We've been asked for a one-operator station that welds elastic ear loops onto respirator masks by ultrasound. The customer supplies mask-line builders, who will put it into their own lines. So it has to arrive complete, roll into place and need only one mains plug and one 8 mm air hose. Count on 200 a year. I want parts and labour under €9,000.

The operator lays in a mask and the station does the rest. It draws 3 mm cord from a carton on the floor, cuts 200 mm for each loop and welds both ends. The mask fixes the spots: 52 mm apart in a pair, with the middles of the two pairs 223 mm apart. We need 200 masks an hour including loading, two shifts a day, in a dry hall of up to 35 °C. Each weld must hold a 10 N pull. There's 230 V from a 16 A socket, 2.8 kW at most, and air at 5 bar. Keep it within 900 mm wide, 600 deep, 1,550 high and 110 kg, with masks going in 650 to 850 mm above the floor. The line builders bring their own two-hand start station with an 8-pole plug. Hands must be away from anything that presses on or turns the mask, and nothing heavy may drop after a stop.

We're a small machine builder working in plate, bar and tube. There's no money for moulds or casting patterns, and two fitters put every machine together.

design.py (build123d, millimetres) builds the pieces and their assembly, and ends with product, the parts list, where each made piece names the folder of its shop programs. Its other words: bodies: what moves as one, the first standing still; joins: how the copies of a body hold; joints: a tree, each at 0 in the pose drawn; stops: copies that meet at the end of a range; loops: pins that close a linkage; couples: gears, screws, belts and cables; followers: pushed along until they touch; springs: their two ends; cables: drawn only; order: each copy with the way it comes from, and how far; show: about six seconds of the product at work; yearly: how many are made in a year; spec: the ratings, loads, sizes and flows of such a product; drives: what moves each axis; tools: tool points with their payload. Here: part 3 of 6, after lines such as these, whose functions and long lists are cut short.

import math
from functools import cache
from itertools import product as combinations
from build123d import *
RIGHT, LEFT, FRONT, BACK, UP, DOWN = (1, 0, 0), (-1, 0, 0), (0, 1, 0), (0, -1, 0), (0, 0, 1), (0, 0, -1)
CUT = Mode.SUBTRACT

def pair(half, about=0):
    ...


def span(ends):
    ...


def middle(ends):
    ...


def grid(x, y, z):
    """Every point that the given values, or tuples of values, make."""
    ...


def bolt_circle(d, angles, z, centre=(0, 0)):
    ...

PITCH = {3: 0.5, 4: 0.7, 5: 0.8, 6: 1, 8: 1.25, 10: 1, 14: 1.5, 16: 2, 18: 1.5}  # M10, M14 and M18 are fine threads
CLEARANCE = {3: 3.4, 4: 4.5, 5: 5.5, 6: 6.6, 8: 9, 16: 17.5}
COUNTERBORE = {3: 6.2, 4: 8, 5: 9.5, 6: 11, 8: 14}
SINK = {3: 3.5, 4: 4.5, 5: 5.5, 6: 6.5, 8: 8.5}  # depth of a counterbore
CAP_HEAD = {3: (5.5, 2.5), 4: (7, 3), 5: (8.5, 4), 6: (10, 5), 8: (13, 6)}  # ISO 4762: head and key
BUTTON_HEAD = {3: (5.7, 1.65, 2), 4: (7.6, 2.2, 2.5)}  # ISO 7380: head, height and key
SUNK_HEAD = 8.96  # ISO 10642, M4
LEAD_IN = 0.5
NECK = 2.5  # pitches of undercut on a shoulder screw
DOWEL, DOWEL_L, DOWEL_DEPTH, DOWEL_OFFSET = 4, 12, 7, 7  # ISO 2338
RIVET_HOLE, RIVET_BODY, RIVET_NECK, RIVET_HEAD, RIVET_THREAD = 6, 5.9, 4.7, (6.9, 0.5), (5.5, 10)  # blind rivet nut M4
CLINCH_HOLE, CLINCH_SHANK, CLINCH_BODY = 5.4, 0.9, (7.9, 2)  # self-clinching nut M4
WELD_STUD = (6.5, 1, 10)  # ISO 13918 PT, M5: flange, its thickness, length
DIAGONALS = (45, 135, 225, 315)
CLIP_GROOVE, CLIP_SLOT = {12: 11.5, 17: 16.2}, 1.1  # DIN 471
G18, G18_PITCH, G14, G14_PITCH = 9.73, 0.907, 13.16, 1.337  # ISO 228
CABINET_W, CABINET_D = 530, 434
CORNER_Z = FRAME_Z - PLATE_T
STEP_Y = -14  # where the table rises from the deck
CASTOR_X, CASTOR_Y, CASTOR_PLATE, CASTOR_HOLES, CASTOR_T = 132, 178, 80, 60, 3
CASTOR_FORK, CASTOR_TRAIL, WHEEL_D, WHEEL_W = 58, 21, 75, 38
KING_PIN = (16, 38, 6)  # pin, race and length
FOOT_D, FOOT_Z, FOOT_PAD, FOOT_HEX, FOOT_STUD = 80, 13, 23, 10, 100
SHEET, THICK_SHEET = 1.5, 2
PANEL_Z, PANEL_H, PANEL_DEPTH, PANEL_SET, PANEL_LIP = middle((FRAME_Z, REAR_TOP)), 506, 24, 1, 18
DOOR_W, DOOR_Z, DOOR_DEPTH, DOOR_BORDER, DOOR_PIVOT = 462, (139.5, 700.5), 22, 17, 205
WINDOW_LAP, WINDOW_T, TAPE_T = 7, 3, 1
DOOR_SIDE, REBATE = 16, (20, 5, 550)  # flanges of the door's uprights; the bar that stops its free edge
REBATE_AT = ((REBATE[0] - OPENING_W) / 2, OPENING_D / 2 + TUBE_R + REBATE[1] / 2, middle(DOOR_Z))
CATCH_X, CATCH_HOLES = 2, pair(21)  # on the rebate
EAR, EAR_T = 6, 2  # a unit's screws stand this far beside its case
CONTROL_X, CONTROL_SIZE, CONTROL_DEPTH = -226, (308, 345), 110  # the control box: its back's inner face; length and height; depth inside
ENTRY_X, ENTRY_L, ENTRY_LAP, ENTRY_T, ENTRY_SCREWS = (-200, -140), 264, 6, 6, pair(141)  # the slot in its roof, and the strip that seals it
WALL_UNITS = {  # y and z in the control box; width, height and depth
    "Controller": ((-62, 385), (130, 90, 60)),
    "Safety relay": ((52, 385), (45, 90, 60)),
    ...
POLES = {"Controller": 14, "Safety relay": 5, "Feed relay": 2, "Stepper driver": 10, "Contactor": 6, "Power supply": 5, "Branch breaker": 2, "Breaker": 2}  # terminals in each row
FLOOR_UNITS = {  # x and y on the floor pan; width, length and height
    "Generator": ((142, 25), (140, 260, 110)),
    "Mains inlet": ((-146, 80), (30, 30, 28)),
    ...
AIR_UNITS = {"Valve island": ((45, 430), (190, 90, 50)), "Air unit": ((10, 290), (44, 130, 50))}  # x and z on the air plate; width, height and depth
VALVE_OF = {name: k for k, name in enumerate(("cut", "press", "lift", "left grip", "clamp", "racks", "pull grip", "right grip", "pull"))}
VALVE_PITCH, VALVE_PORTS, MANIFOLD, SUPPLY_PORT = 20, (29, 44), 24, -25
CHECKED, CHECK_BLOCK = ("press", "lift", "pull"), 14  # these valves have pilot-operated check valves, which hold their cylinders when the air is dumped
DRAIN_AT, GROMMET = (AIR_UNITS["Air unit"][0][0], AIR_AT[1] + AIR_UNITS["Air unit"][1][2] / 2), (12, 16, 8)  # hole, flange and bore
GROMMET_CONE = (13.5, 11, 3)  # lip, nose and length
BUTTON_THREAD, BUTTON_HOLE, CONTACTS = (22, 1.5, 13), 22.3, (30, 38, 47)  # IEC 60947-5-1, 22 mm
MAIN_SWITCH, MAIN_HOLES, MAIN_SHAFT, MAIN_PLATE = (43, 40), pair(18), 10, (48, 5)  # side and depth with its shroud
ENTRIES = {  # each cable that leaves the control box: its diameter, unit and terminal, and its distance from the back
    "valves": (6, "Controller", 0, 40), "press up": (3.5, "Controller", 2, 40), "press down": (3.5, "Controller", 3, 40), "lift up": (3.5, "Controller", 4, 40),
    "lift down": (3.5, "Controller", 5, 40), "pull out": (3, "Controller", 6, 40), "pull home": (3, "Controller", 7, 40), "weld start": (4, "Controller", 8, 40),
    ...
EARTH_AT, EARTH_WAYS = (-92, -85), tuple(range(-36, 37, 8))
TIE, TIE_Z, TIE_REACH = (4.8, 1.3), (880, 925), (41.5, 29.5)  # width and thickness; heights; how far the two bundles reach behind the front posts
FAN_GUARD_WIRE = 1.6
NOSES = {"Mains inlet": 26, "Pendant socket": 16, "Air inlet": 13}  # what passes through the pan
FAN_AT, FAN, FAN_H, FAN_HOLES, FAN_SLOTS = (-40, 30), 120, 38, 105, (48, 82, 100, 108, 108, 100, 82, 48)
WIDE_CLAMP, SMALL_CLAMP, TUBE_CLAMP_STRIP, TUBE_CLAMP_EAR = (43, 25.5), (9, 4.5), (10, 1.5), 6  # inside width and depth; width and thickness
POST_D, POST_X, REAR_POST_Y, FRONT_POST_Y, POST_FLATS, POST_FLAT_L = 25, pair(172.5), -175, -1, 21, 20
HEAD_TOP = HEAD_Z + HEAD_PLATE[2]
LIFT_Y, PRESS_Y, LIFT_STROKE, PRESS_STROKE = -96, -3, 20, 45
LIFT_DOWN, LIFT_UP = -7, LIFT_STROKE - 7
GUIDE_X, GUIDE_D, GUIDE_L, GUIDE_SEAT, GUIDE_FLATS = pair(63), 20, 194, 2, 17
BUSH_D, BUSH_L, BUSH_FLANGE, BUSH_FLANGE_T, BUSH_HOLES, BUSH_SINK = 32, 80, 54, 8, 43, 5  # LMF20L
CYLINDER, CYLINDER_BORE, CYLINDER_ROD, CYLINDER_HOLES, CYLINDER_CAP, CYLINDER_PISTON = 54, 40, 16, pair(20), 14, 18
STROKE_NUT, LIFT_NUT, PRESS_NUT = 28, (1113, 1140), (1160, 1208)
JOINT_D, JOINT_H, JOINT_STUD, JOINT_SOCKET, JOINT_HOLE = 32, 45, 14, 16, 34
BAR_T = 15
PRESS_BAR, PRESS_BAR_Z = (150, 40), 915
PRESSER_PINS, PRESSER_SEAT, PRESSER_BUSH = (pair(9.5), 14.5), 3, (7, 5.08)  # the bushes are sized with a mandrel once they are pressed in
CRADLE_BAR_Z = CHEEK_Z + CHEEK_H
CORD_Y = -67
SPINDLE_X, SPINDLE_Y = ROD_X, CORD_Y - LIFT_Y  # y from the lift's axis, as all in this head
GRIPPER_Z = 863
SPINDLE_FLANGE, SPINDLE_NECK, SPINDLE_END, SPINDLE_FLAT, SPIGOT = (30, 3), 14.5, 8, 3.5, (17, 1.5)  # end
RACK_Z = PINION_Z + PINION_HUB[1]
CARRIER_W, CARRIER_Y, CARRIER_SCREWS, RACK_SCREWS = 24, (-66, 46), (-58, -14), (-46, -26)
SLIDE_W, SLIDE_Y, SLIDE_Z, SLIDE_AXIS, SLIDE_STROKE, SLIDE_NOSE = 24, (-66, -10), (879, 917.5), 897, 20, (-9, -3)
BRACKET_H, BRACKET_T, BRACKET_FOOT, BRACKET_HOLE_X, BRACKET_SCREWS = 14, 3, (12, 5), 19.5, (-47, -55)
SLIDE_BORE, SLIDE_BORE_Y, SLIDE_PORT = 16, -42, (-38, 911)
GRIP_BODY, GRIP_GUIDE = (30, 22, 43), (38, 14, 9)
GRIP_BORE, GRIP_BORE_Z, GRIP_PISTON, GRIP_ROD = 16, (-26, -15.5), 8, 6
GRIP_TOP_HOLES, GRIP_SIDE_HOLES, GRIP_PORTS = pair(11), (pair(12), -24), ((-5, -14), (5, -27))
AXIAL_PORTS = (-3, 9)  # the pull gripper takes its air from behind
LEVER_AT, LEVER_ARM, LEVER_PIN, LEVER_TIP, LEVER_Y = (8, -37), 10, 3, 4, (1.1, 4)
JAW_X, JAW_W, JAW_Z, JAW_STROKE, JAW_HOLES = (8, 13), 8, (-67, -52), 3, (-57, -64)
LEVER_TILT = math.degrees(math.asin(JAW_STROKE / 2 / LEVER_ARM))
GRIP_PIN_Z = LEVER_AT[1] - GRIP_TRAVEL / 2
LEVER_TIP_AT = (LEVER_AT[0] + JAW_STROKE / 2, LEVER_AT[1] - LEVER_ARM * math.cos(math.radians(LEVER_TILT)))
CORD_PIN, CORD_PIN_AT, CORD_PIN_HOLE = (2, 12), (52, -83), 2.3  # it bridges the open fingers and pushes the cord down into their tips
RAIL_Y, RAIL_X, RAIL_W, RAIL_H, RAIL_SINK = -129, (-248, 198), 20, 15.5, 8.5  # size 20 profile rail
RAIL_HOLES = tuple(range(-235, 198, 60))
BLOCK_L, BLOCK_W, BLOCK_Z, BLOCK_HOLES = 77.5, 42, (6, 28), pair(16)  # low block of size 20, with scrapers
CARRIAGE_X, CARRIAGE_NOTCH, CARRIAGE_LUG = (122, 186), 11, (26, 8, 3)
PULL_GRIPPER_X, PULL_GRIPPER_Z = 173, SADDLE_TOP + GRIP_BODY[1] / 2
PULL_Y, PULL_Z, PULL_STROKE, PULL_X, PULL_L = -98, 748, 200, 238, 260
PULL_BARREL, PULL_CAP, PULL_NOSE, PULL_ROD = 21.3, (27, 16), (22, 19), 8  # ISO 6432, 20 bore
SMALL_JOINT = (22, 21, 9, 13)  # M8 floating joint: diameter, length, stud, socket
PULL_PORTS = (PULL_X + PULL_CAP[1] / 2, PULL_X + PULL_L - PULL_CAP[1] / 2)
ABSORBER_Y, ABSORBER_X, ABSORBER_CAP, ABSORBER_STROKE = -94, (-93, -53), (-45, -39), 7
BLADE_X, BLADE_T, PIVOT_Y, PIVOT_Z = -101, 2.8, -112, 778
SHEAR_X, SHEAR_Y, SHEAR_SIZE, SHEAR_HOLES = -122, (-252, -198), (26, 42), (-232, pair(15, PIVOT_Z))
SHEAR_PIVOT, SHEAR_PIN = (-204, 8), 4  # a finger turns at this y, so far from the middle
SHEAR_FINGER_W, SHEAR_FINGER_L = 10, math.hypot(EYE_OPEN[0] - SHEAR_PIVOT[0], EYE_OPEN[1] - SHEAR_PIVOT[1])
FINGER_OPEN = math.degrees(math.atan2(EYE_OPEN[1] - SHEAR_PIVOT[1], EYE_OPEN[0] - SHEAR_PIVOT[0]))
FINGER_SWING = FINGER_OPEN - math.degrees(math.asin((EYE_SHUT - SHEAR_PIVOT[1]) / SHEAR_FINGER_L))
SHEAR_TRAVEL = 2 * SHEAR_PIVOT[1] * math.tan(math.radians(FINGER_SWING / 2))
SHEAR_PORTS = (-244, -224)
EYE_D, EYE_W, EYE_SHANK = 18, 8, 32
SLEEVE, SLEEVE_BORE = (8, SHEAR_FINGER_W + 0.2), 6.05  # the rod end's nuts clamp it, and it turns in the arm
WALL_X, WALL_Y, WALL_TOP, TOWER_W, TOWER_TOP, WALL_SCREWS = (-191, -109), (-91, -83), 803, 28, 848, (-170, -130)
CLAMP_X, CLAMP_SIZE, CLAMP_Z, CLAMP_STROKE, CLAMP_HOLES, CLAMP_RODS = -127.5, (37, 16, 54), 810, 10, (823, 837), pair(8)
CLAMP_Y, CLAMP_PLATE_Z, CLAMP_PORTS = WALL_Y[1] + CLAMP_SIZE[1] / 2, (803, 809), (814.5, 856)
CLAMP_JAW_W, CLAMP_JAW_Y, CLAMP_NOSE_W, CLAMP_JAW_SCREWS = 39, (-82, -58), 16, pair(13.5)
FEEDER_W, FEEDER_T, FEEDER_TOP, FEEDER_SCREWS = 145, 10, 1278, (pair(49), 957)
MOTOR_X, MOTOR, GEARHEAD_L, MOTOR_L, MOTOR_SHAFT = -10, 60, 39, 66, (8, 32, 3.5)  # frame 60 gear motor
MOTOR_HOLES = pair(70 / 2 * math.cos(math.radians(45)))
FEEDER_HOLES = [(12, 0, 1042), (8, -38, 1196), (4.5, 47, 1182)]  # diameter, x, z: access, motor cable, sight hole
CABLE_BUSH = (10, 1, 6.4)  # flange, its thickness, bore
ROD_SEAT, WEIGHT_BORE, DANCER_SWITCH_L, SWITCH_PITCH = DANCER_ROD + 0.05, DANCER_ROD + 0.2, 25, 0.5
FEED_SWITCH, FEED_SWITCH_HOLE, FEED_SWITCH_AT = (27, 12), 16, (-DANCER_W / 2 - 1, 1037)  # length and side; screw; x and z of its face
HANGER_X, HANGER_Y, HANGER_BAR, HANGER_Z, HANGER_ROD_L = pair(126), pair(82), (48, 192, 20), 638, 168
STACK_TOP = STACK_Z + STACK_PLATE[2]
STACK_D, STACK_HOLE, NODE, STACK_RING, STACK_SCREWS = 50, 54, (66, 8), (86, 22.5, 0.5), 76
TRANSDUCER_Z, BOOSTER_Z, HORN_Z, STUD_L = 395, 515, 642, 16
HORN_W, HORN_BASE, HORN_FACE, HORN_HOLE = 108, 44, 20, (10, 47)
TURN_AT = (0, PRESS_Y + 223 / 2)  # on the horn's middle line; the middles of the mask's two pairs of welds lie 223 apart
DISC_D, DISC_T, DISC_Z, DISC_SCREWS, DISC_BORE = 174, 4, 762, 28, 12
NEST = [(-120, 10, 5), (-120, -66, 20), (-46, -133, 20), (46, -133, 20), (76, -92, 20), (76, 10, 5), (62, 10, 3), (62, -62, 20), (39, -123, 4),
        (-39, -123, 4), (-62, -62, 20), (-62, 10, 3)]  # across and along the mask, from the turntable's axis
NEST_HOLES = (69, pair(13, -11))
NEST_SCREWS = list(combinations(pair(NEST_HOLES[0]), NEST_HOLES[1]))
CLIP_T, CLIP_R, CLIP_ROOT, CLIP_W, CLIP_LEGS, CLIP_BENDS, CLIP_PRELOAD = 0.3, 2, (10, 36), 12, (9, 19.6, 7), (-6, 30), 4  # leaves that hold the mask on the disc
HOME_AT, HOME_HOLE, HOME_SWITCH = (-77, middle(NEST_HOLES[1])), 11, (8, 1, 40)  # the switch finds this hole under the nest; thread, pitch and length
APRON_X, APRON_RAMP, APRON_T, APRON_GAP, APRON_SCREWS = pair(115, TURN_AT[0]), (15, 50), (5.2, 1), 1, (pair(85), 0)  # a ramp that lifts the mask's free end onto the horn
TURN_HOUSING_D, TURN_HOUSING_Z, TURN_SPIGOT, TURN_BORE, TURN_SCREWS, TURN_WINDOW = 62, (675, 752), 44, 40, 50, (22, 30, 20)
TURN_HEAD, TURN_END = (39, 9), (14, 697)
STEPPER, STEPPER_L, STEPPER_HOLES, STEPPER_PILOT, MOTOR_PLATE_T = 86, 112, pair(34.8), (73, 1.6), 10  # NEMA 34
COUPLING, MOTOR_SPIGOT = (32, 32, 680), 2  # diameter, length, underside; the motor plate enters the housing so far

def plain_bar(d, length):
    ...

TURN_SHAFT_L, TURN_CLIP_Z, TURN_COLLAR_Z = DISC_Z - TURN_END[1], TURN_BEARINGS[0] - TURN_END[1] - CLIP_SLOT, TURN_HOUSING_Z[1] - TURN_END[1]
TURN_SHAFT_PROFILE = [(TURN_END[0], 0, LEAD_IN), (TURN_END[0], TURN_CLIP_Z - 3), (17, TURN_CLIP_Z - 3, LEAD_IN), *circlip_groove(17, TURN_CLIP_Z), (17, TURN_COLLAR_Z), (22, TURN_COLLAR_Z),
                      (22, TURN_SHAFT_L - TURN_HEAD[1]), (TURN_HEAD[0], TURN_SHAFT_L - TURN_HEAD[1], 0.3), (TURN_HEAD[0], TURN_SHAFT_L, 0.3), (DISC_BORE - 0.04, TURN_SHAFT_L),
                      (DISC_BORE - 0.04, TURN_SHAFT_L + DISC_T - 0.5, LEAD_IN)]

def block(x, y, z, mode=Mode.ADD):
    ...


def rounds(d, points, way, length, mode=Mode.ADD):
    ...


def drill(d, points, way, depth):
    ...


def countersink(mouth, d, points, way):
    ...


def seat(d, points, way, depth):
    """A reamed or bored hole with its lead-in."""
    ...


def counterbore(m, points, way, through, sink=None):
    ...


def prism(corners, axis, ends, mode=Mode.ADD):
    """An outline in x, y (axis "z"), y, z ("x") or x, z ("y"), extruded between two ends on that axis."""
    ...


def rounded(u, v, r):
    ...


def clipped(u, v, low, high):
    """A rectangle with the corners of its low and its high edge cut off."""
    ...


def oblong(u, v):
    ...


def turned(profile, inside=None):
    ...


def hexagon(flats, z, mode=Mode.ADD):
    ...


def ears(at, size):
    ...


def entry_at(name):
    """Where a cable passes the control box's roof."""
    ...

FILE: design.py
def make_motor_plate():
    with BuildPart() as part:
        prism(rounded(pair(STEPPER / 2), pair(STEPPER / 2), 8), "z", (0, MOTOR_PLATE_T))
        seat(STEPPER_PILOT[0] + 0.05, [(0, 0, 0)], UP, 2)
        rounds(TURN_BORE - 0.04, [(0, 0, MOTOR_PLATE_T)], UP, MOTOR_SPIGOT)
        drill(COUPLING[0] + 3, [(0, 0, 0)], UP, MOTOR_PLATE_T + MOTOR_SPIGOT)
        counterbore(4, bolt_circle(TURN_SCREWS, DIAGONALS, 0), UP, MOTOR_PLATE_T, 2 + SINK[4])
        drill(5, grid(STEPPER_HOLES, STEPPER_HOLES, 0), UP, MOTOR_PLATE_T)
    return part.part


def make_turner_shaft():
    with BuildPart() as part:
        turned(TURN_SHAFT_PROFILE)
        drill(4, bolt_circle(DISC_SCREWS, DIAGONALS, TURN_SHAFT_L), DOWN, TURN_HEAD[1])
    return part.part


def make_turntable():
    with BuildPart() as part:
        rounds(DISC_D, [(0, 0, 0)], UP, DISC_T)
        drill(DISC_BORE, [(0, 0, 0)], UP, DISC_T)
        drill(CLEARANCE[4], bolt_circle(DISC_SCREWS, DIAGONALS, 0), UP, DISC_T)
        countersink(SUNK_HEAD, CLEARANCE[4], bolt_circle(DISC_SCREWS, DIAGONALS, DISC_T), DOWN)
        drill(3, [(*p, 0) for p in NEST_SCREWS], UP, DISC_T)
        drill(HOME_HOLE, [(*HOME_AT, 0)], UP, DISC_T)
    return part.part


def make_nest():
    """The mask's end lies inside this frame, over the horn."""
    with BuildPart() as part:
        prism(NEST, "z", (0, THICK_SHEET))
        drill(CLEARANCE[3], [(*p, 0) for p in NEST_SCREWS], UP, THICK_SHEET)
    return part.part


@cache
def make_mask_clip():
    """Its root lies on the nest; the tongue runs along x, bears on the disc and turns up to let the mask slide under."""
    (down, up), t = (math.radians(a) for a in CLIP_BENDS), CLIP_T
    knee = (CLIP_LEGS[0], 0)
    foot = (knee[0] + CLIP_LEGS[1] * math.cos(down), CLIP_LEGS[1] * math.sin(down))
    tip = (foot[0] + CLIP_LEGS[2] * math.cos(down + up), foot[1] + CLIP_LEGS[2] * math.sin(down + up))

    def above(point, slope, bend):
        return (point[0] - t * math.sin(slope) / math.cos(bend / 2), point[1] + t * math.cos(slope) / math.cos(bend / 2))

    with BuildPart() as part:
        prism(rounded(pair(CLIP_ROOT[0] / 2), pair(CLIP_ROOT[1] / 2), 2), "z", (0, t))
        prism([(0, 0), (*knee, CLIP_R), (*foot, CLIP_R + t), tip, above(tip, down + up, 0), (*above(foot, down + up / 2, up), CLIP_R), (*above(knee, down / 2, down), CLIP_R + t), (0, t)],
              "y", pair(CLIP_W / 2))
        drill(CLEARANCE[3], grid(0, pair(span(NEST_HOLES[1]) / 2), 0), UP, t)
    return part.part


def make_apron():
    """It lies on the table, clear of horn and disc; x and y are the machine's."""
    (top, foot), (high, low) = APRON_RAMP, APRON_T
    with BuildPart() as part:
        prism([(STEP_Y, 0), (foot, 0), (foot, low), (top, high, 30), (STEP_Y, high)], "x", APRON_X)
        drill(DISC_D + 3 * APRON_GAP, [(*TURN_AT, 0)], UP, high)
        block(pair(HORN_W / 2 + APRON_GAP), (STEP_Y, PRESS_Y + HORN_FACE / 2 + APRON_GAP), (0, high), CUT)
        drill(CLEARANCE[4], grid(*APRON_SCREWS, 0), UP, high)
        countersink(SUNK_HEAD, CLEARANCE[4], grid(*APRON_SCREWS, high), DOWN)
    return part.part


# ---- Bought: fasteners and bearings
ORIGIN = [(0, 0, 0)]


@cache
def make_screw(name):
    standard, size = name.split()
    m, length = (int(v) for v in size[1:].split("x"))
    with BuildPart() as part:
        turned([(m, -length, 0.12 * m), (m, 0)])
        if standard == "ISO4762":
            turned([(CAP_HEAD[m][0], 0), (CAP_HEAD[m][0], m, m / 10)])
            hexagon(CAP_HEAD[m][1], (0.45 * m, m), CUT)
        elif standard == "ISO7380":
            d, h, key = BUTTON_HEAD[m]
            turned([(d, 0), (d, 0.15 * h), (0.85 * d, 0.55 * h), (0.5 * d, h)])
            hexagon(key, (0.3 * h, h), CUT)
        elif standard == "ISO10642":
            turned([(m, (m - SUNK_HEAD) / 2), (SUNK_HEAD, 0)])
            hexagon(2.5, (-1.8, 0), CUT)
        else:
            hexagon(m / 2, (-0.4 * m, 0), CUT)
    return part.part


@cache
def make_nut(m, flats, h):
    with BuildPart() as part:
        hexagon(flats, (0, h))
        drill(m, ORIGIN, UP, h)
    return part.part


@cache
def make_shoulder_screw(d, length, m, thread, head, head_h):
    with BuildPart() as part:
        turned([(m, -thread, LEAD_IN), (m, -NECK * PITCH[m]), (0.77 * m, -NECK * PITCH[m]), (0.77 * m, 0), (d, 0), (d, length), (head, length), (head, length + head_h, LEAD_IN)])
        hexagon(d / 2, (length + head_h / 2, length + head_h), CUT)
    return part.part


def ring(outside, bore, h):
    with BuildPart() as part:
        rounds(outside, ORIGIN, UP, h)
        drill(bore, ORIGIN, UP, h)
    return part.part


@cache
def make_dowel():
    with BuildPart() as part:
        turned(plain_bar(DOWEL, DOWEL_L))
    return part.part


@cache
def make_rivet_nut():
    start, end = RIVET_THREAD
    with BuildPart() as part:
        turned([(RIVET_BODY, -end, 0.4), (RIVET_BODY, 0), (RIVET_HEAD[0], 0), RIVET_HEAD], [(4, -end), (4, -start), (RIVET_NECK, -start), (RIVET_NECK, RIVET_HEAD[1])])  # before it is set
        with Locations((0, 0, -end / 2 - 0.3)), PolarLocations(RIVET_BODY / 2, 24):  # straight knurl
            Box(0.3, 0.06 * RIVET_BODY, end - 0.6, mode=CUT)
    return part.part


@cache
def make_clinch_nut():
    with BuildPart() as part:
        turned([(CLINCH_HOLE, -CLINCH_SHANK), (CLINCH_HOLE, 0), (CLINCH_BODY[0], 0), CLINCH_BODY], [(4, -CLINCH_SHANK), (4, CLINCH_BODY[1])])
    return part.part


@cache
def make_weld_stud():
    flange, t, length = WELD_STUD
    with BuildPart() as part:
        turned([(flange, 0), (flange, t), (5, t), (5, length, LEAD_IN)])
    return part.part


@cache
def make_toothed_washer():
    return ring(10, 5.3, 0.6)


@cache
def make_lug_washer():
    return ring(8, 4.3, 0.5)


@cache
def make_lock_washer():
    return ring(10, 5.3, 1)

@cache
def make_presser_bush():
    return ring(*PRESSER_BUSH, BAR_T)


@cache
def make_cord_pin():
    with BuildPart() as part:
        turned([(CORD_PIN[0], 0, 0.3), (*CORD_PIN, 0.3)])
    return part.part


@cache
def make_standoff():
    with BuildPart() as part:
        hexagon(7, (0, CONTROL_DEPTH))
        turned([(4, -6, LEAD_IN), (4, 0)])
        drill(4, [(0, 0, CONTROL_DEPTH)], DOWN, 10)
    return part.part


def make_grommet():
    """It is pushed in from above, cone first."""
    (hole, flange, bore), (lip, nose, length) = GROMMET, GROMMET_CONE
    with BuildPart() as part:
        turned([(nose, -length), (lip, -0.5), (lip, 0), (hole, 0), (hole, THICK_SHEET), (flange, THICK_SHEET), (flange, THICK_SHEET + 2)], [(bore, -length), (bore, THICK_SHEET + 2)])
    return part.part


def make_wave_washer():
    return ring(16, 8.4, 0.5)


@cache
def make_inner_ring(bearing):
    bore, _, w, inner = bearing
    with BuildPart() as part:
        turned([(inner, 0), (inner, w)], [(bore, 0, 0.3), (bore, w, 0.3)])
    return part.part


@cache
def make_outer_ring(bearing):
    bore, outside, w, inner = bearing
    with BuildPart() as part:
        turned([(outside, 0, 0.3), (outside, w, 0.3)])
        drill(inner + 0.1, ORIGIN, UP, w)
        drill(outside + bore - inner, ORIGIN, UP, 0.3)
        drill(outside + bore - inner, [(0, 0, w)], DOWN, 0.3)
    return part.part


@cache
def make_circlip(d):
    inner, width, lug = CLIP_GROOVE[d] / 2, {12: 1.8, 17: 2.3}[d], {12: 3.3, 17: 3.8}[d]
    with BuildPart() as part:
        rounds(2 * inner + 1.6 * width, [(0, 0.2 * width, 0)], UP, 1)
        block(pair(5), (-inner - lug + 1, -0.6 * inner), (0, 1))
        drill(2 * inner, ORIGIN, UP, 1)
        block(pair(1.6), (-d, 0), (0, 1), CUT)
        drill(1.7, grid(pair(3.3), -inner - lug + 2.5, 0), UP, 1)
    return part.part


@cache
def make_hanger_rod():
    with BuildPart() as part:
        turned([(16, -HANGER_ROD_L, 0.6), (16, 0)])
    return part.part


# ---- Bought: cabinet
@cache
def make_foot():
    with BuildPart() as part:
        turned([(FOOT_D, 0, 1), (FOOT_D, 5), (FOOT_D - 2, 5), (FOOT_D - 2, 6), (FOOT_D, 6), (FOOT_D, FOOT_PAD, 1), (16, FOOT_PAD), (16, FOOT_PAD + FOOT_STUD, 1)])
        hexagon(24, (FOOT_PAD, FOOT_PAD + FOOT_HEX))
    return part.part


@cache
def make_castor_fork():
    """The origin is on the floor under the swivel; the wheel trails toward +y."""
    r, axle, top = CASTOR_FORK / 2, WHEEL_D / 2, CORNER_Z - CASTOR_T
    with BuildPart() as part:
        turned([(CASTOR_FORK, 22), (CASTOR_FORK, 85), (CASTOR_FORK - 6, 85), (CASTOR_FORK - 4, 90, 1.5), (CASTOR_FORK - 14, 90), (CASTOR_FORK - 14, top)])
        block(pair(r), (17, r), (22, 80), CUT)
        drill(CASTOR_FORK - 6, [(0, 0, 22)], UP, 58)
        prism([(-r, 22), (r, 22), (r, 32), (0, 76), (-r, 32)], "y", (-r, -8), CUT)
        for side in (-1, 1):
            prism([(8, 26), (CASTOR_TRAIL + 8, 26, 6), (CASTOR_TRAIL + 8, 46, 6), (16, 62), (16, 81), (8, 81)], "x", tuple(sorted((side * (WHEEL_W / 2 + 1), side * (WHEEL_W / 2 + 6)))))
        rounds(10, [(-WHEEL_W / 2 - 8, CASTOR_TRAIL, axle)], RIGHT, WHEEL_W + 16)
        drill(WHEEL_D + 4, [(-WHEEL_W / 2 - 1, CASTOR_TRAIL, axle)], RIGHT, WHEEL_W + 2)
        rounds(10, [(-WHEEL_W / 2 - 2, CASTOR_TRAIL, axle)], RIGHT, WHEEL_W + 4)
        drill(KING_PIN[0] + 0.1, [(0, 0, top)], DOWN, KING_PIN[2])
        drill(KING_PIN[1] + 0.1, [(0, 0, top - KING_PIN[2] + 0.05)], DOWN, 3.1)
    return part.part


@cache
def make_castor_plate():
    (pin, race, length), top = KING_PIN, CORNER_Z - CASTOR_T
    with BuildPart() as part:
        prism(rounded(pair(CASTOR_PLATE / 2), pair(CASTOR_PLATE / 2), 6), "z", (top, CORNER_Z))
        turned([(race, top - length - 3), (race, top - length), (pin, top - length), (pin, top)])
        drill(CLEARANCE[6], grid(pair(CASTOR_HOLES / 2), pair(CASTOR_HOLES / 2), top), UP, CASTOR_T)
    return part.part


@cache
def make_castor_wheel():
    with BuildPart() as part:
        turned([(WHEEL_D, -WHEEL_W / 2, 3), (WHEEL_D, WHEEL_W / 2, 3)])
        drill(10.2, [(0, 0, -WHEEL_W / 2)], UP, WHEEL_W)
        for side, a in combinations((-1, 1), range(0, 360, 45)):
            corners = bolt_circle(26, (a + 9, a + 36), 0) + bolt_circle(62, (a + 41, a + 22.5, a + 4), 0)
            prism([p[:2] for p in corners], "z", tuple(sorted((side * 6, side * WHEEL_W))), CUT)  # between the spokes
    return part.part


def make_window_tape():
    w, h = DOOR_W / 2 - DOOR_BORDER, span(DOOR_Z) / 2 - DOOR_BORDER
    with BuildPart() as part:
        block(pair(w + WINDOW_LAP - 1), pair(h + WINDOW_LAP - 1), (0, TAPE_T))
        block(pair(w + 1), pair(h + 1), (0, TAPE_T), CUT)
    return part.part


def make_door_catch():
    """It stands on y = 0, and its magnet reaches the door's border."""
    with BuildPart() as part:
        block(pair(5), (0, 9), pair(15))
        block((-3.5, 1.5), (9, CABINET_D / 2 - PANEL_SET - THICK_SHEET - REBATE_AT[1] - REBATE[1] / 2), pair(13))
        block(pair(5), (0, EAR_T), pair(CATCH_HOLES[1] + 6))
        drill(CLEARANCE[4], grid(0, 0, CATCH_HOLES), FRONT, EAR_T)
    return part.part


# ---- Bought: controls, all. Each stands on z = 0 with its ears along x.
def case(size, depth=None):
    w, h, full = size
    block(pair(w / 2), pair(h / 2), (0, depth or full))
    block(pair(w / 2 + 2 * EAR), pair(7), (0, EAR_T))
    drill(CLEARANCE[4], [(*p, 0) for p in ears((0, 0), size)], UP, EAR_T)


def terminal_unit(name, vents=0):
    """A case with a row of screw terminals along its upper and its lower edge."""
    size = w, h, depth = WALL_UNITS[name][1]
    places = tuple(w * ((k + 0.5) / POLES[name] - 0.5) for k in range(POLES[name]))
    with BuildPart() as part:
        case(size)
        for side in (-1, 1):
            block(pair(w / 2), (side * (h / 2 - 14), side * h / 2), (depth - 12, depth), CUT)
        drill(5, grid(places, pair(h / 2 - 7), depth - 12), DOWN, 3)
        for k in range(vents):
            block(pair(w / 2 - 10), pair(1.2, 6 * (k - (vents - 1) / 2)), (depth - 1.5, depth), CUT)
        if not vents:
            block(pair(w / 4), pair(6), (depth, depth + 3))
    return part.part


def make_controller():
    return terminal_unit("Controller", 2)


def make_stepper_driver():
    return terminal_unit("Stepper driver", 7)


@cache
def make_breaker():
    return terminal_unit("Breaker")


def make_safety_relay():
    return terminal_unit("Safety relay")


def make_contactor():
    return terminal_unit("Contactor")


def make_feed_relay():
    return terminal_unit("Feed relay")


def make_power_supply():
    return terminal_unit("Power supply", 7)


def make_entry_strip():
    """x is the machine's, from the slot's middle."""
    with BuildPart() as part:
        prism(rounded(pair(span(ENTRY_X) / 2 + ENTRY_LAP), pair(ENTRY_SCREWS[1] + ENTRY_LAP), 4), "z", (0, ENTRY_T))
        counterbore(4, grid(0, ENTRY_SCREWS, ENTRY_T), DOWN, ENTRY_T, ENTRY_T - EAR_T)
        for name, (d, *_) in ENTRIES.items():
            drill(d + 0.2, [(entry_at(name)[0] - middle(ENTRY_X), entry_at(name)[1], 0)], UP, ENTRY_T)
    return part.part


def make_main_switch():
    """It lies behind the tray, whose face is z = 0."""
    side, depth = MAIN_SWITCH
    with BuildPart() as part:
        prism(rounded(pair(side / 2), pair(side / 2), 4), "z", (-SHEET - depth, -SHEET))
        drill(4, grid(MAIN_HOLES, MAIN_HOLES, -SHEET), DOWN, 12)
        drill(6.1, [(0, 0, -SHEET)], DOWN, 10)
    return part.part


def make_main_handle():
    side, t = MAIN_PLATE
    with BuildPart() as part:
        prism(rounded(pair(side / 2), pair(side / 2), 3), "z", (0, t))
        turned([(6, -10, LEAD_IN), (6, 0), (29, 0), (29, t + 3, 1)])
        prism(oblong(pair(4), pair(17)), "z", (t, t + 20))
        drill(CLEARANCE[4], grid(MAIN_HOLES, MAIN_HOLES, 0), UP, t)
    return part.part


def button(*head):
    d, _, length = BUTTON_THREAD
    with BuildPart() as part:
        turned([(d, -length, LEAD_IN), (d, 0), (29.5, 0), (29.5, 11, 1), *head])
    return part.part


def make_stop_button():
    return button((18, 11), (18, 20), (40, 20, 1.5), (40, 32), (34, 37), (22, 39))


def make_reset_button():
    return button((22.5, 11), (22.5, 11.5))


@cache
def make_contacts():
    """The fixing ring of a button, with its contact blocks."""
    (w, h, depth), (d, _, length) = CONTACTS, BUTTON_THREAD
    with BuildPart() as part:
        rounds(w - 1, [(0, 0, -SHEET)], DOWN, length + 4)
        block(pair(w / 3), pair(h / 2), (-depth, -length - 4))
        drill(d, [(0, 0, -SHEET)], DOWN, length)
    return part.part


def valve_place(name):
    """From the island's middle, along the machine's x."""
    return VALVE_PITCH * (VALVE_OF[name] - (len(VALVE_OF) - 1) / 2)


def valve_top(name):
    return AIR_UNITS["Valve island"][1][1] / 2 + CHECK_BLOCK * (name in CHECKED)


def make_valve_island():
    """x runs against the machine's."""
    size = w, h, depth = AIR_UNITS["Valve island"][1]
    with BuildPart() as part:
        case(size, MANIFOLD)
        drill(G14, [(-w / 2, SUPPLY_PORT, MANIFOLD / 2)], RIGHT, 9)
        for name in VALVE_OF:
            x = -valve_place(name)
            block(pair(9, x), (-h / 2 + 28, valve_top(name)), (MANIFOLD - 1, depth))
            block(pair(8.5, x), (-h / 2, -h / 2 + 28), (MANIFOLD, depth - 6))  # coil
            rounds(11, grid(x, valve_top(name), VALVE_PORTS), FRONT, 6)  # push-in ports with exhaust throttles
    return part.part


def make_air_unit():
    size = w, h, depth = AIR_UNITS["Air unit"][1]
    with BuildPart() as part:
        case((w, 44, depth))
        rounds(36, [(0, -22, depth / 2)], BACK, h / 2 - 28)  # bowl
        rounds(10, [(0, -22, depth / 2)], BACK, h / 2 - 22)  # drain
        rounds(30, [(0, 22, depth / 2)], FRONT, h / 2 - 30)  # knob
        rounds(36, [(0, 0, depth)], UP, 6)  # gauge
        for way in (LEFT, RIGHT):
            drill(G14, [(-way[0] * w / 2, 0, depth / 2)], way, 9)
    return part.part


def make_generator():
    size = w, length, h = FLOOR_UNITS["Generator"][1]
    with BuildPart() as part:
        case(size)
        for k in range(9):  # the vents are in its back, and its top is closed
            block(pair(w / 2 - 20), (-length / 2, 1.5 - length / 2), pair(2, 10 * k + 15), CUT)
        block((-50, 10), (length / 2 - 1, length / 2), (55, 90), CUT)  # display
        rounds(18, [(30, length / 2, 72)], FRONT, 10)
    return part.part


def floor_socket(name):
    with BuildPart() as part:
        case(FLOOR_UNITS[name][1])
        rounds(NOSES[name], ORIGIN, DOWN, THICK_SHEET + 2)
        drill(NOSES[name] - 4, [(0, 0, -THICK_SHEET - 2)], UP, 14)
        block(pair(1), (NOSES[name] / 2 - 3.5, NOSES[name] / 2 - 1), (-THICK_SHEET - 2, 10))  # key
    return part.part


def make_mains_inlet():
    return floor_socket("Mains inlet")


def make_pendant_socket():
    return floor_socket("Pendant socket")


def make_air_inlet():
    return floor_socket("Air inlet")


def make_fan():
    with BuildPart() as part:
        prism(rounded(pair(FAN / 2), pair(FAN / 2), 5), "z", (0, FAN_H))
        drill(FAN - 4, ORIGIN, UP, FAN_H)
        rounds(52, [(0, 0, 3)], UP, FAN_H - 3)
        block(pair(FAN / 2), pair(3), (FAN_H - 3, FAN_H))
        block(pair(3), pair(FAN / 2), (FAN_H - 3, FAN_H))
        with Locations(*[Pos(0, 0, 18) * Rot(0, 0, a) * Pos(38, 0, 0) * Rot(35, 0, 0) for a in range(0, 360, 72)]):
            Box(34, 34, 1.5)
        drill(CLEARANCE[4], grid(pair(FAN_HOLES / 2), pair(FAN_HOLES / 2), 0), UP, FAN_H)
    return part.part


def make_fan_guard():
    wire, eyes = FAN_GUARD_WIRE, grid(pair(FAN_HOLES / 2), pair(FAN_HOLES / 2), 0)
    with BuildPart() as part:
        for d in range(FAN - 4, 10, -16):
            rounds(d + wire, ORIGIN, UP, wire)
            drill(d - wire, ORIGIN, UP, wire)
        with Locations(*[Pos(0, 0, wire / 2) * Rot(0, 0, a) for a in DIAGONALS[:2]]):
            Box(FAN_HOLES * math.sqrt(2), wire, wire)
        rounds(9, eyes, UP, wire)
        drill(CLEARANCE[4], eyes, UP, wire)
    return part.part


@cache
def make_earth_bar():
    size = WALL_UNITS["Earth bar"][1]
    with BuildPart() as part:
        case(size)
        drill(4, grid(EARTH_WAYS, 0, size[2]), DOWN, 6)
    return part.part


@cache
def make_tube_clamp(size):
    """Its ears lie on y = 0."""
    (half, depth), (w, t) = (size[0] / 2, size[1]), TUBE_CLAMP_STRIP
    with BuildPart() as part:
        block(pair(half + TUBE_CLAMP_EAR + 4), (0, t), pair(w / 2))
        for grow, mode in ((t, Mode.ADD), (0, CUT)):  # without its foam liner
            prism([(-half - grow, 0), (half + grow, 0), (half + grow, depth + grow, 2 + grow), (-half - grow, depth + grow, 2 + grow)], "z", pair(w / 2), mode)
        drill(CLEARANCE[3], grid(pair(half + TUBE_CLAMP_EAR), 0, 0), FRONT, t)
    return part.part


@cache
def make_cable_tie(reach):
    """Round a front post and the tubes behind it."""
    (w, t), r = TIE, POST_D / 2
    with BuildPart() as part:
        for grow, mode in ((t, Mode.ADD), (0, CUT)):
            rounds(POST_D + 2 * grow, ORIGIN, UP, w, mode)
            prism([(-r - grow, 0), (-r - grow, -reach - grow, 3 + grow), (r + grow, -reach - grow, 3 + grow), (r + grow, 0)], "z", (0, w), mode)
        block(pair(4), (-reach - t - 4, -reach - t), pair(3.9, w / 2))
    return part.part


@cache
def make_elbow(size):
    thread, length, flats, h, barrel, reach, hose = size
    with BuildPart() as part:
        rounds(thread, ORIGIN, DOWN, length)
        hexagon(flats, (0, 2.5))
        rounds(barrel - 1, [(0, 0, 2.5)], UP, h + barrel / 2 - 2)
        rounds(barrel, [(0, 0, h)], RIGHT, reach)
        drill(hose, [(reach, 0, h)], LEFT, reach - 4)
    return part.part


@cache
def make_fitting(size):
    thread, _, length, flats, hex_h, barrel, h, hose = size
    with BuildPart() as part:
        rounds(thread, ORIGIN, DOWN, length)
        hexagon(flats, (0, hex_h))
        rounds(barrel, [(0, 0, hex_h)], UP, h - hex_h)
        drill(hose, [(0, 0, h)], DOWN, 12)
    return part.part


# ---- Bought: lift and press
@cache
def make_ball_bush():
    holes = bolt_circle(BUSH_HOLES, DIAGONALS, -BUSH_FLANGE_T)
    with BuildPart() as part:
        turned([(BUSH_FLANGE, -BUSH_FLANGE_T, LEAD_IN), (BUSH_FLANGE, 0), (BUSH_D - 0.02, 0), (BUSH_D - 0.02, BUSH_L - BUSH_FLANGE_T, LEAD_IN)])
        seat(GUIDE_D + 0.03, [(0, 0, -BUSH_FLANGE_T)], UP, BUSH_L)
        counterbore(5, holes, UP, BUSH_FLANGE_T, BUSH_SINK)
    return part.part


def cylinder_length(stroke):
    return stroke + CYLINDER_PISTON + 2 * CYLINDER_CAP


def cylinder_ports(stroke):
    return grid(-CYLINDER / 2, 0, (CYLINDER_CAP / 2, cylinder_length(stroke) - CYLINDER_CAP / 2))


def compact_cylinder(stroke):
    length, half = cylinder_length(stroke), CYLINDER / 2
    with BuildPart() as part:
        prism(clipped(pair(half), pair(half), 3, 3), "z", (0, length))
        for across, side in combinations(pair(12), (-1, 1)):  # switch grooves
            block(pair(2, across), (side * (half - 4), side * half), (0, length), CUT)
            block((side * (half - 4), side * half), pair(2, across), (0, length), CUT)
        drill(CYLINDER_BORE, [(0, 0, CYLINDER_CAP)], UP, stroke + CYLINDER_PISTON)
        drill(CYLINDER_ROD + 0.1, ORIGIN, UP, length)
        drill(6, grid(CYLINDER_HOLES, CYLINDER_HOLES, 0), UP, 16)
        drill(G18, cylinder_ports(stroke), RIGHT, 6)
    return part.part


def cylinder_rod(bar_top, nut, raised=0):
    piston = CYLINDER_CAP + raised
    shoulder, (low, high) = bar_top + JOINT_H - HEAD_TOP, (z - HEAD_TOP for z in nut)  # the joint sits on the bar, so that it clears the plate when raised
    with BuildPart() as part:
        turned([(14, shoulder - JOINT_SOCKET, 1), (14, shoulder), (CYLINDER_ROD, shoulder), (CYLINDER_ROD, piston), (CYLINDER_BORE - 0.1, piston),
                (CYLINDER_BORE - 0.1, piston + CYLINDER_PISTON), (CYLINDER_ROD, piston + CYLINDER_PISTON), (CYLINDER_ROD, low), (STROKE_NUT, low), (STROKE_NUT, low + 4),
                (STROKE_NUT - 2, low + 4), (STROKE_NUT - 2, low + 5), (STROKE_NUT, low + 5), (STROKE_NUT, high, 1), (14, high), (14, high + 19, 1)])
        hexagon(22, (high, high + 11))
    return part.part


def make_lift_cylinder():
    return compact_cylinder(LIFT_STROKE)


def make_press_cylinder():
    return compact_cylinder(PRESS_STROKE)


def make_lift_rod():
    return cylinder_rod(CRADLE_BAR_Z + BAR_T, LIFT_NUT, -LIFT_DOWN)


def make_press_rod():
    return cylinder_rod(PRESS_BAR_Z + BAR_T, PRESS_NUT)


@cache
def make_groove_switch():
    with BuildPart() as part:
        block(pair(2), pair(2), (0, 22))
    return part.part


@cache
def make_floating_joint():
    with BuildPart() as part:
        turned([(14, -JOINT_STUD, 1), (14, 0), (18, 0), (18, 12), (JOINT_D, 12, 2), (JOINT_D, JOINT_H, 2)])
        hexagon(22, (0, 7))
        drill(14, [(0, 0, JOINT_H)], DOWN, JOINT_SOCKET + 2)
    return part.part


# ---- Bought: slide cylinder and grippers
def make_slide_body():
    """z is measured from the piston's axis."""
    low, top = (z - SLIDE_AXIS for z in SLIDE_Z)
    with BuildPart() as part:
        block(pair(SLIDE_W / 2), SLIDE_Y, (low, top))
        block(pair(3.5), SLIDE_Y, (top, top + 2))
        block(pair(4.5), SLIDE_Y, (top + 2, top + 4))
        drill(SLIDE_BORE, [(0, SLIDE_BORE_Y, 0)], FRONT, SLIDE_STROKE + 8)
        drill(6.1, [(0, SLIDE_Y[1], 0)], BACK, 10)
        drill(3, grid(-SLIDE_W / 2, BRACKET_SCREWS, 0), RIGHT, SLIDE_W)
        for way in (LEFT, RIGHT):
            drill(5, [(-way[0] * SLIDE_W / 2, SLIDE_PORT[0], SLIDE_PORT[1] - SLIDE_AXIS)], way, 4)
        drill(19, [(0, SLIDE_Y[0], 0)], FRONT, 1.5)  # end cap
        rounds(9, [(0, SLIDE_Y[0], 0)], FRONT, 1.5)
        drill(3, grid(pair(8), SLIDE_Y[0], pair(12)), FRONT, 5)
        for side in (-1, 1):  # switch grooves
            block((side * (SLIDE_W / 2 - 1.5), side * SLIDE_W), SLIDE_Y, pair(1.5, -10), CUT)
    return part.part


def make_slide_table():
    under, top = SLIDE_Z[1] - SLIDE_AXIS, RACK_Z - SLIDE_AXIS
    with BuildPart() as part:
        block(pair(SLIDE_W / 2), (SLIDE_Y[0], SLIDE_NOSE[0]), (under + 0.5, top))
        block(pair(3.55), (SLIDE_Y[0], SLIDE_NOSE[0]), (under, under + 2), CUT)
        block(pair(4.55), (SLIDE_Y[0], SLIDE_NOSE[0]), (under + 1.95, under + 4.05), CUT)
        block(pair(SLIDE_W / 2), SLIDE_NOSE, (-4.5, top))
        rounds(6, [(0, SLIDE_NOSE[0], 0)], BACK, SLIDE_NOSE[0] - SLIDE_BORE_Y)
        rounds(SLIDE_BORE - 0.1, [(0, SLIDE_BORE_Y, 0)], FRONT, 8)
        drill(4, grid(0, CARRIER_SCREWS, top), DOWN, 8)
    return part.part


@cache
def make_gripper_body(axial=False):
    (w, t, h), (guide_l, guide_w, guide_h) = GRIP_BODY, GRIP_GUIDE
    with BuildPart() as part:
        prism(clipped(pair(w / 2), pair(t / 2), 1, 1), "z", (-h, 0))
        block(pair(guide_l / 2), pair(guide_w / 2), (-h - guide_h, -h))
        for x in pair(5.5):  # switch grooves
            block(pair(1.5, x), (-t / 2, 2 - t / 2), (-h, 0), CUT)
            block(pair(1.5, math.copysign(w / 2, x)), pair(1.5), (-h, 0), CUT)
        drill(GRIP_BORE, [(0, 0, GRIP_BORE_Z[0])], UP, span(GRIP_BORE_Z))
        drill(GRIP_ROD + 0.1, [(0, 0, GRIP_BORE_Z[0])], DOWN, 5)
        block(pair(12.5), pair(LEVER_Y[1] + 0.1), (-h - 1, -30), CUT)  # the levers' room
        block(pair(guide_l / 2), pair(5.55), (-h - 6.05, -h - 0.95), CUT)  # the jaws' track
        block(pair(guide_l / 2), pair(JAW_W / 2 + 0.05), (-h - guide_h, -h - 6), CUT)
        rounds(LEVER_PIN, grid(pair(LEVER_AT[0]), -5, LEVER_AT[1]), FRONT, 10)
        drill(CLEARANCE[3], grid(GRIP_SIDE_HOLES[0], -t / 2, GRIP_SIDE_HOLES[1]), FRONT, t)
        if axial:
            drill(5, grid(AXIAL_PORTS, 0, 0), DOWN, 6)
        else:
            drill(SPIGOT[0] + 0.05, ORIGIN, DOWN, SPIGOT[1] + 0.5)
            drill(4, grid(GRIP_TOP_HOLES, 0, 0), DOWN, 9)
            drill(5, [(x, t / 2, z) for x, z in GRIP_PORTS], BACK, 3.5)
    return part.part


@cache
def make_gripper_piston():
    with BuildPart() as part:
        rounds(GRIP_BORE - 0.1, [(0, 0, GRIP_BORE_Z[0])], UP, GRIP_PISTON)
        rounds(GRIP_ROD, [(0, 0, GRIP_BORE_Z[0])], DOWN, 6.5)
        block(pair(2.5), pair(LEVER_Y[0] - 0.1), (GRIP_PIN_Z - 2.5, GRIP_BORE_Z[0]))
        rounds(LEVER_PIN, [(0, -LEVER_Y[1], GRIP_PIN_Z)], FRONT, 2 * LEVER_Y[1])
    return part.part


@cache
def make_gripper_lever():
    """The origin is on its pin; the fork takes the piston's pin and the round tip pushes a jaw."""
    with BuildPart() as part:
        rounds(6, [(0, LEVER_Y[0], 0)], FRONT, span(LEVER_Y))
        rounds(LEVER_TIP, [(0, LEVER_Y[0], -LEVER_ARM)], FRONT, span(LEVER_Y))
        block((-LEVER_AT[0] - 2, 0), LEVER_Y, pair(2.8))
        block(pair(1.2), LEVER_Y, (-LEVER_ARM, 0))
        block((-LEVER_AT[0] - 2, 2 - LEVER_AT[0]), LEVER_Y, pair(LEVER_PIN / 2 + 0.025), CUT)
        drill(LEVER_PIN + 0.05, ORIGIN, FRONT, 5)
    return part.part


@cache
def make_gripper_jaw():
    top, base = -GRIP_BODY[2] - 1, (JAW_X[0] - 4, JAW_X[1] + 3)
    with BuildPart() as part:
        block(base, pair(5.5), (top - 5, top))
        block(base, pair(JAW_W / 2), (JAW_Z[1], top))
        block(JAW_X, pair(JAW_W / 2), JAW_Z)
        block(pair(LEVER_TIP / 2 + 0.025, LEVER_TIP_AT[0]), pair(LEVER_Y[1] + 0.2), (top - 5.5, top), CUT)
        drill(3, grid(JAW_X[0], 0, JAW_HOLES), RIGHT, span(JAW_X))
    return part.part


def make_shear_body():
    """The angular gripper that works the scissors; the origin lies between its fingers' pins."""
    y, (t, h) = tuple(v - SHEAR_PIVOT[0] for v in SHEAR_Y), SHEAR_SIZE
    with BuildPart() as part:
        prism(clipped(pair(t / 2), pair(h / 2), 1, 1), "y", y)
        block(pair(SHEAR_FINGER_W / 2 + 0.1), (-12, y[1]), pair(h / 2), CUT)
        for side in (-1, 1):
            block((t / 2 - 1, t / 2), y, pair(1, side * 9.5), CUT)
        drill(20, [(0, -22, 0)], BACK, 10 + SHEAR_TRAVEL)
        drill(8.1, [(0, -22, 0)], FRONT, 10)
        drill(21, [(0, y[0], 0)], FRONT, 1.5)  # end cap
        rounds(SHEAR_PIN, grid(-6, 0, pair(SHEAR_PIVOT[1])), RIGHT, 12)
        drill(CLEARANCE[4], [(-t / 2, SHEAR_HOLES[0] - SHEAR_PIVOT[0], z - PIVOT_Z) for z in SHEAR_HOLES[1]], RIGHT, t)
        drill(3, [(t / 2, -1, z - PIVOT_Z) for z in SHEAR_HOLES[1]], LEFT, 4)
        drill(5, [(0, v - SHEAR_PIVOT[0], h / 2) for v in SHEAR_PORTS], DOWN, 3.5)
    return part.part


def make_shear_piston():
    with BuildPart() as part:
        rounds(19.9, [(0, -22, 0)], BACK, 10)
        rounds(8, [(0, -22, 0)], FRONT, 14)
        block(pair(1.5), (-10, SHEAR_TRAVEL / 2 + 2.5), pair(2.5))
        rounds(SHEAR_PIN, [(-SHEAR_FINGER_W / 2, SHEAR_TRAVEL / 2, 0)], RIGHT, SHEAR_FINGER_W)
    return part.part


@cache
def make_shear_finger():
    """The origin is on its pin and the arm lies along y."""
    half = SHEAR_FINGER_W / 2
    with BuildPart() as part:
        with Locations(Rot(FINGER_SWING / 2 - FINGER_OPEN, 0, 0)):
            block((1.6, half), pair(3.5), (-10, 0))
            block((1.6, half), pair(SHEAR_PIN / 2 + 0.025), (-10, -5.5), CUT)
        rounds(9, [(-half, 0, 0)], RIGHT, SHEAR_FINGER_W)
        rounds(SLEEVE[0] + 5, [(-half, SHEAR_FINGER_L, 0)], RIGHT, SHEAR_FINGER_W)
        block(pair(half), (0, SHEAR_FINGER_L), pair(3.5))
        drill(SHEAR_PIN + 0.05, [(-half, 0, 0)], RIGHT, SHEAR_FINGER_W)
        drill(SLEEVE[0] + 0.05, [(-half, SHEAR_FINGER_L, 0)], RIGHT, SHEAR_FINGER_W)
    return part.part


@cache
def make_rod_end():
    with BuildPart() as part:
        rounds(6, ORIGIN, LEFT, EYE_SHANK)
        turned([(EYE_D, -3.2, 1), (EYE_D, 3.2, 1)])
        turned([(10, -EYE_W / 2), (12, -3), (12, 3), (10, EYE_W / 2)])
        drill(6, [(0, 0, -EYE_W / 2)], UP, EYE_W)
    return part.part


def make_clamp_body():
    w, t, h = CLAMP_SIZE
    with BuildPart() as part:
        prism(clipped(pair(w / 2), pair(t / 2), 1, 1), "z", (0, h))
        block(pair(1.5), (-t / 2, 2 - t / 2), (TOWER_TOP - CLAMP_Z, h), CUT)
        for x in pair(10.5):  # switch grooves
            block(pair(1.5, x), (t / 2 - 2, t / 2), (0, h), CUT)
        drill(6, grid(CLAMP_RODS, 0, 20), UP, CLAMP_STROKE + 8)
        drill(4.1, grid(CLAMP_RODS, 0, 0), UP, 20)
        counterbore(3, [(0, t / 2, z - CLAMP_Z) for z in CLAMP_HOLES], BACK, t)
        drill(5, [(0, t / 2, z - CLAMP_Z) for z in CLAMP_PORTS], BACK, 3.5)
    return part.part


def make_clamp_rods():
    plate = tuple(z - CLAMP_Z for z in CLAMP_PLATE_Z)
    with BuildPart() as part:
        block(pair(CLAMP_SIZE[0] / 2 - 1), pair(CLAMP_SIZE[1] / 2 - 1), plate)
        rounds(4, grid(CLAMP_RODS, 0, plate[1]), UP, 32)
        rounds(5.9, grid(CLAMP_RODS, 0, 20 + CLAMP_STROKE), UP, 8)
        drill(3, grid(CLAMP_JAW_SCREWS, 0, plate[0]), UP, span(plate))
    return part.part


# ---- Bought: cord pull
def rail_section(play):
    half, waist = RAIL_W / 2 + play, RAIL_W / 2 - 2.5 + play
    side = [(half, 0), (half, 5), (waist, 7.5), (waist, 9), (half, 11.5), (half, RAIL_H + play)]
    return side + [(-y, z) for y, z in reversed(side)]


def make_rail():
    with BuildPart() as part:
        prism(rail_section(0), "x", RAIL_X)
        counterbore(5, grid(RAIL_HOLES, 0, RAIL_H), DOWN, RAIL_H, RAIL_SINK)
    return part.part


@cache
def make_rail_block():
    with BuildPart() as part:
        block(pair(BLOCK_L / 2), pair(BLOCK_W / 2), BLOCK_Z)
        prism(rail_section(0.03), "x", pair(BLOCK_L), CUT)
        drill(5, grid(BLOCK_HOLES, BLOCK_HOLES, BLOCK_Z[1]), DOWN, 8)
    return part.part


def make_pull_cylinder():
    """z runs from the nose's shoulder to the tail; the ports face +x."""
    (cap, cap_l), (nose, nose_l) = PULL_CAP, PULL_NOSE
    with BuildPart() as part:
        turned([(nose, -nose_l, 1), (nose, 0), (cap, 0, LEAD_IN), (cap, cap_l, LEAD_IN), (PULL_BARREL, cap_l), (PULL_BARREL, PULL_L - cap_l), (cap, PULL_L - cap_l, LEAD_IN),
                (cap, PULL_L, LEAD_IN), (nose, PULL_L), (nose, PULL_L + 12, 1)])
        drill(20, [(0, 0, cap_l)], UP, PULL_L - 2 * cap_l)
        drill(PULL_ROD + 0.1, [(0, 0, -nose_l)], UP, nose_l + cap_l)
        drill(G18, [(cap / 2, 0, x - PULL_X) for x in PULL_PORTS], LEFT, 6)
    return part.part


def make_pull_rod():
    tip, back = CARRIAGE_X[1] + SMALL_JOINT[1] - SMALL_JOINT[3] + 1 - PULL_X, PULL_L - PULL_CAP[1]
    with BuildPart() as part:
        turned([(PULL_ROD, tip, 0.8), (PULL_ROD, PULL_CAP[1] + PULL_STROKE), (19.9, PULL_CAP[1] + PULL_STROKE), (19.9, back)])
    return part.part


@cache
def make_band_switch():
    with BuildPart() as part:
        block(pair(3.5), (PULL_BARREL / 2, PULL_BARREL / 2 + 5), (-9, 13))
        rounds(4, [(0, PULL_BARREL / 2 + 2.5, 13)], UP, 7)
    return part.part


@cache
def make_switch_band():
    with BuildPart() as part:
        for thick, mode in ((0.6, Mode.ADD), (0, CUT)):
            rounds(PULL_BARREL + 2 * thick, [(0, 0, -4)], UP, 8, mode)
            block(pair(3.5 + thick), (0, PULL_BARREL / 2 + 5 + thick), pair(4), mode)
    return part.part


def make_small_joint():
    d, length, stud, socket = SMALL_JOINT
    with BuildPart() as part:
        turned([(8, -stud, 0.8), (8, 0), (d, 0, 1), (d, 13, 1), (14, 13), (14, length)])
        drill(8, [(0, 0, length)], DOWN, socket)
    return part.part


def make_absorber():
    with BuildPart() as part:
        turned([(10, ABSORBER_X[0], LEAD_IN), (10, ABSORBER_X[1], LEAD_IN)])
        drill(6, [(0, 0, ABSORBER_X[1] - 6)], DOWN, ABSORBER_STROKE + 4.5)
        drill(3.1, [(0, 0, ABSORBER_X[1])], DOWN, 6)
    return part.part


def make_absorber_plunger():
    with BuildPart() as part:
        turned([(5.9, ABSORBER_X[1] - 10), (5.9, ABSORBER_X[1] - 6), (3, ABSORBER_X[1] - 6), (3, ABSORBER_CAP[0]), (8, ABSORBER_CAP[0]), (8, ABSORBER_CAP[1], LEAD_IN)])
    return part.part


# ---- Bought: motors and stack
def make_feed_motor():
    """The mounting face lies on z = 0, the body below it."""
    end = -GEARHEAD_L - MOTOR_L
    with BuildPart() as part:
        turned([(MOTOR - 18, end), (MOTOR - 8, end + 1.5), (MOTOR - 2, end + 5), (MOTOR - 0.5, end + 10), (MOTOR - 2, end + 10), (MOTOR - 2, end + 11), (MOTOR - 0.5, end + 11), (MOTOR - 0.5, 0)])
        prism(rounded(pair(MOTOR / 2), pair(MOTOR / 2), 2), "z", (-GEARHEAD_L, 0))
        rounds(18, [(-MOTOR_X, 0, 0)], UP, 3)
        drill(MOTOR_SHAFT[0] + 0.05, [(-MOTOR_X, 0, 3)], DOWN, 25)
        drill(30, [(-MOTOR_X, 0, -8)], DOWN, 6.1)  # the last wheel of the gearhead
        drill(CLEARANCE[4], grid(MOTOR_HOLES, MOTOR_HOLES, 0), DOWN, GEARHEAD_L)
    return part.part


def make_feed_shaft():
    d, length, flat = MOTOR_SHAFT
    with BuildPart() as part:
        turned([(d - 0.02, -21), (d - 0.02, -14.05), (29, -14.05), (29, -8.05), (d - 0.02, -8.05), (d - 0.02, length, LEAD_IN)])
        block((flat, d), pair(d), (7, length), CUT)
    return part.part


def make_dancer_switch():
    with BuildPart() as part:
        rounds(5, ORIGIN, DOWN, DANCER_SWITCH_L)
    return part.part


def make_home_switch():
    with BuildPart() as part:
        rounds(HOME_SWITCH[0], ORIGIN, DOWN, HOME_SWITCH[2])
    return part.part

def make_feed_switch():
    """It looks along +x from the origin, and lies on y = 0."""
    length, side = FEED_SWITCH
    with BuildPart() as part:
        block((-length, 0), (0, side), pair(side / 2))
        drill(CLEARANCE[3], [(-FEED_SWITCH_HOLE, 0, 0)], FRONT, side)
        drill(COUNTERBORE[3], [(-FEED_SWITCH_HOLE, side, 0)], BACK, side - 7)
    return part.part


def make_cable_bush():
    flange, t, bore = CABLE_BUSH
    with BuildPart() as part:
        turned([(FEEDER_HOLES[1][0], -FEEDER_T, LEAD_IN), (FEEDER_HOLES[1][0], 0), (flange, 0), (flange, t)], [(bore, -FEEDER_T), (bore, t, LEAD_IN)])
    return part.part


def make_stepper():
    half = STEPPER / 2
    with BuildPart() as part:
        prism(rounded(pair(half), pair(half), 4), "z", (-10, 0))
        prism([(s * u, s * v) for s in (1, -1) for u, v in ((half, -24), (half, 24), (33, 24), (33, 28), (28, 28), (28, 33), (24, 33), (24, half), (-24, half), (-24, 33), (-28, 33), (-28, 28),
                                                            (-33, 28), (-33, 24))], "z", (-STEPPER_L, -10))
        rounds(STEPPER_PILOT[0], ORIGIN, UP, STEPPER_PILOT[1])
        rounds(10, [(-half, 0, 7 - STEPPER_L)], LEFT, 27)  # cable gland
        drill(66, [(0, 0, -15)], DOWN, 75)
        drill(14.05, [(0, 0, STEPPER_PILOT[1])], DOWN, STEPPER_L - 8)
        drill(CLEARANCE[5], grid(STEPPER_HOLES, STEPPER_HOLES, 0), DOWN, 10)
    return part.part


def make_stepper_rotor():
    with BuildPart() as part:
        turned([(14, -102), (14, -89.9), (65.4, -89.9), (65.4, -15.1), (14, -15.1), (14, 30, LEAD_IN)])
    return part.part


def make_coupling():
    d, length, _ = COUPLING
    with BuildPart() as part:
        bellows = [(d - cut, length / 2 + z + dz) for z in (-5, -1, 3) for cut, dz in ((0, 0), (8, 0), (8, 2), (0, 2))]
        turned([(d, 0, LEAD_IN), *bellows, (d, length, LEAD_IN)])
        drill(TURN_END[0], ORIGIN, UP, length)
        for z in (0, length - 10):  # slits, and the clamp screws across them
            block((0, d), pair(0.5), (z, z + 10), CUT)
            drill(7, [(11, -d / 2, z + 5)], FRONT, 10)
    return part.part


def make_transducer():
    with BuildPart() as part:
        turned([(28, 0), (28, 8), (34, 8), (36, 13), (STACK_D, 20), *[(STACK_D - cut, z + dz) for z in (35, 66) for cut, dz in ((0, 0), (1, 0), (1, 1), (0, 1))], (STACK_D, BOOSTER_Z - TRANSDUCER_Z, LEAD_IN)])
        block(pair(STACK_D / 2 + 5), pair(4), (42, 59))  # shrouds of the terminals; one holds the coaxial socket
        drill(18, [(0, 0, BOOSTER_Z - TRANSDUCER_Z)], DOWN, STUD_L + 3)
    return part.part


def make_booster():
    node, length = STACK_TOP - BOOSTER_Z, HORN_Z - BOOSTER_Z
    with BuildPart() as part:
        turned([(18, -STUD_L, 1), (18, 0), (STACK_D, 0, LEAD_IN), (STACK_D, node), (NODE[0], node), (NODE[0], node + NODE[1]), (STACK_D, node + NODE[1]), (STACK_D, node + 26),
                (38, node + 40), (38, length), (18, length), (18, length + STUD_L, 1)])
    return part.part


# ---- Places
def toward(origin, z, x=None):
    return Plane(origin, x_dir=x, z_dir=z).location


def carried(frame, points):
    return [tuple((frame * Pos(p)).position) for p in points]


def way_in(frame, way):
    return tuple(round(v, 6) for v in (frame * Pos(way)).position - frame.position)


LIFT, PRESS, TURN = Pos(0, LIFT_Y, 0), Pos(0, PRESS_Y, 0), Pos(*TURN_AT, 0)
HEADS = (LIFT, PRESS)
CORNERS = list(combinations((-1, 1), (-1, 1)))
CASTOR_AXLES = [(sx * CASTOR_X, sy * (CASTOR_Y - CASTOR_TRAIL), WHEEL_D / 2) for sx, sy in CORNERS]
GRIPPERS = {"left": Pos(SPINDLE_X[0], CORD_Y, GRIPPER_Z), "right": Pos(SPINDLE_X[1], CORD_Y, GRIPPER_Z), "pull": toward((PULL_GRIPPER_X, CORD_Y, PULL_GRIPPER_Z), RIGHT, FRONT)}
TRANSFER, PULLER = (GRIPPERS["left"], GRIPPERS["right"]), GRIPPERS["pull"]
SIDES = (Rot(0, 0, 0), Rot(0, 0, 180))
LEVER = Pos(LEVER_AT[0], 0, LEVER_AT[1]) * Rot(0, -LEVER_TILT, 0)
SHEAR, SHEAR_SIDES = Pos(SHEAR_X, SHEAR_PIVOT[0], PIVOT_Z), (Rot(0, 0, 0), Rot(0, 180, 0))
SCISSORS = Pos(BLADE_X, PIVOT_Y, PIVOT_Z)
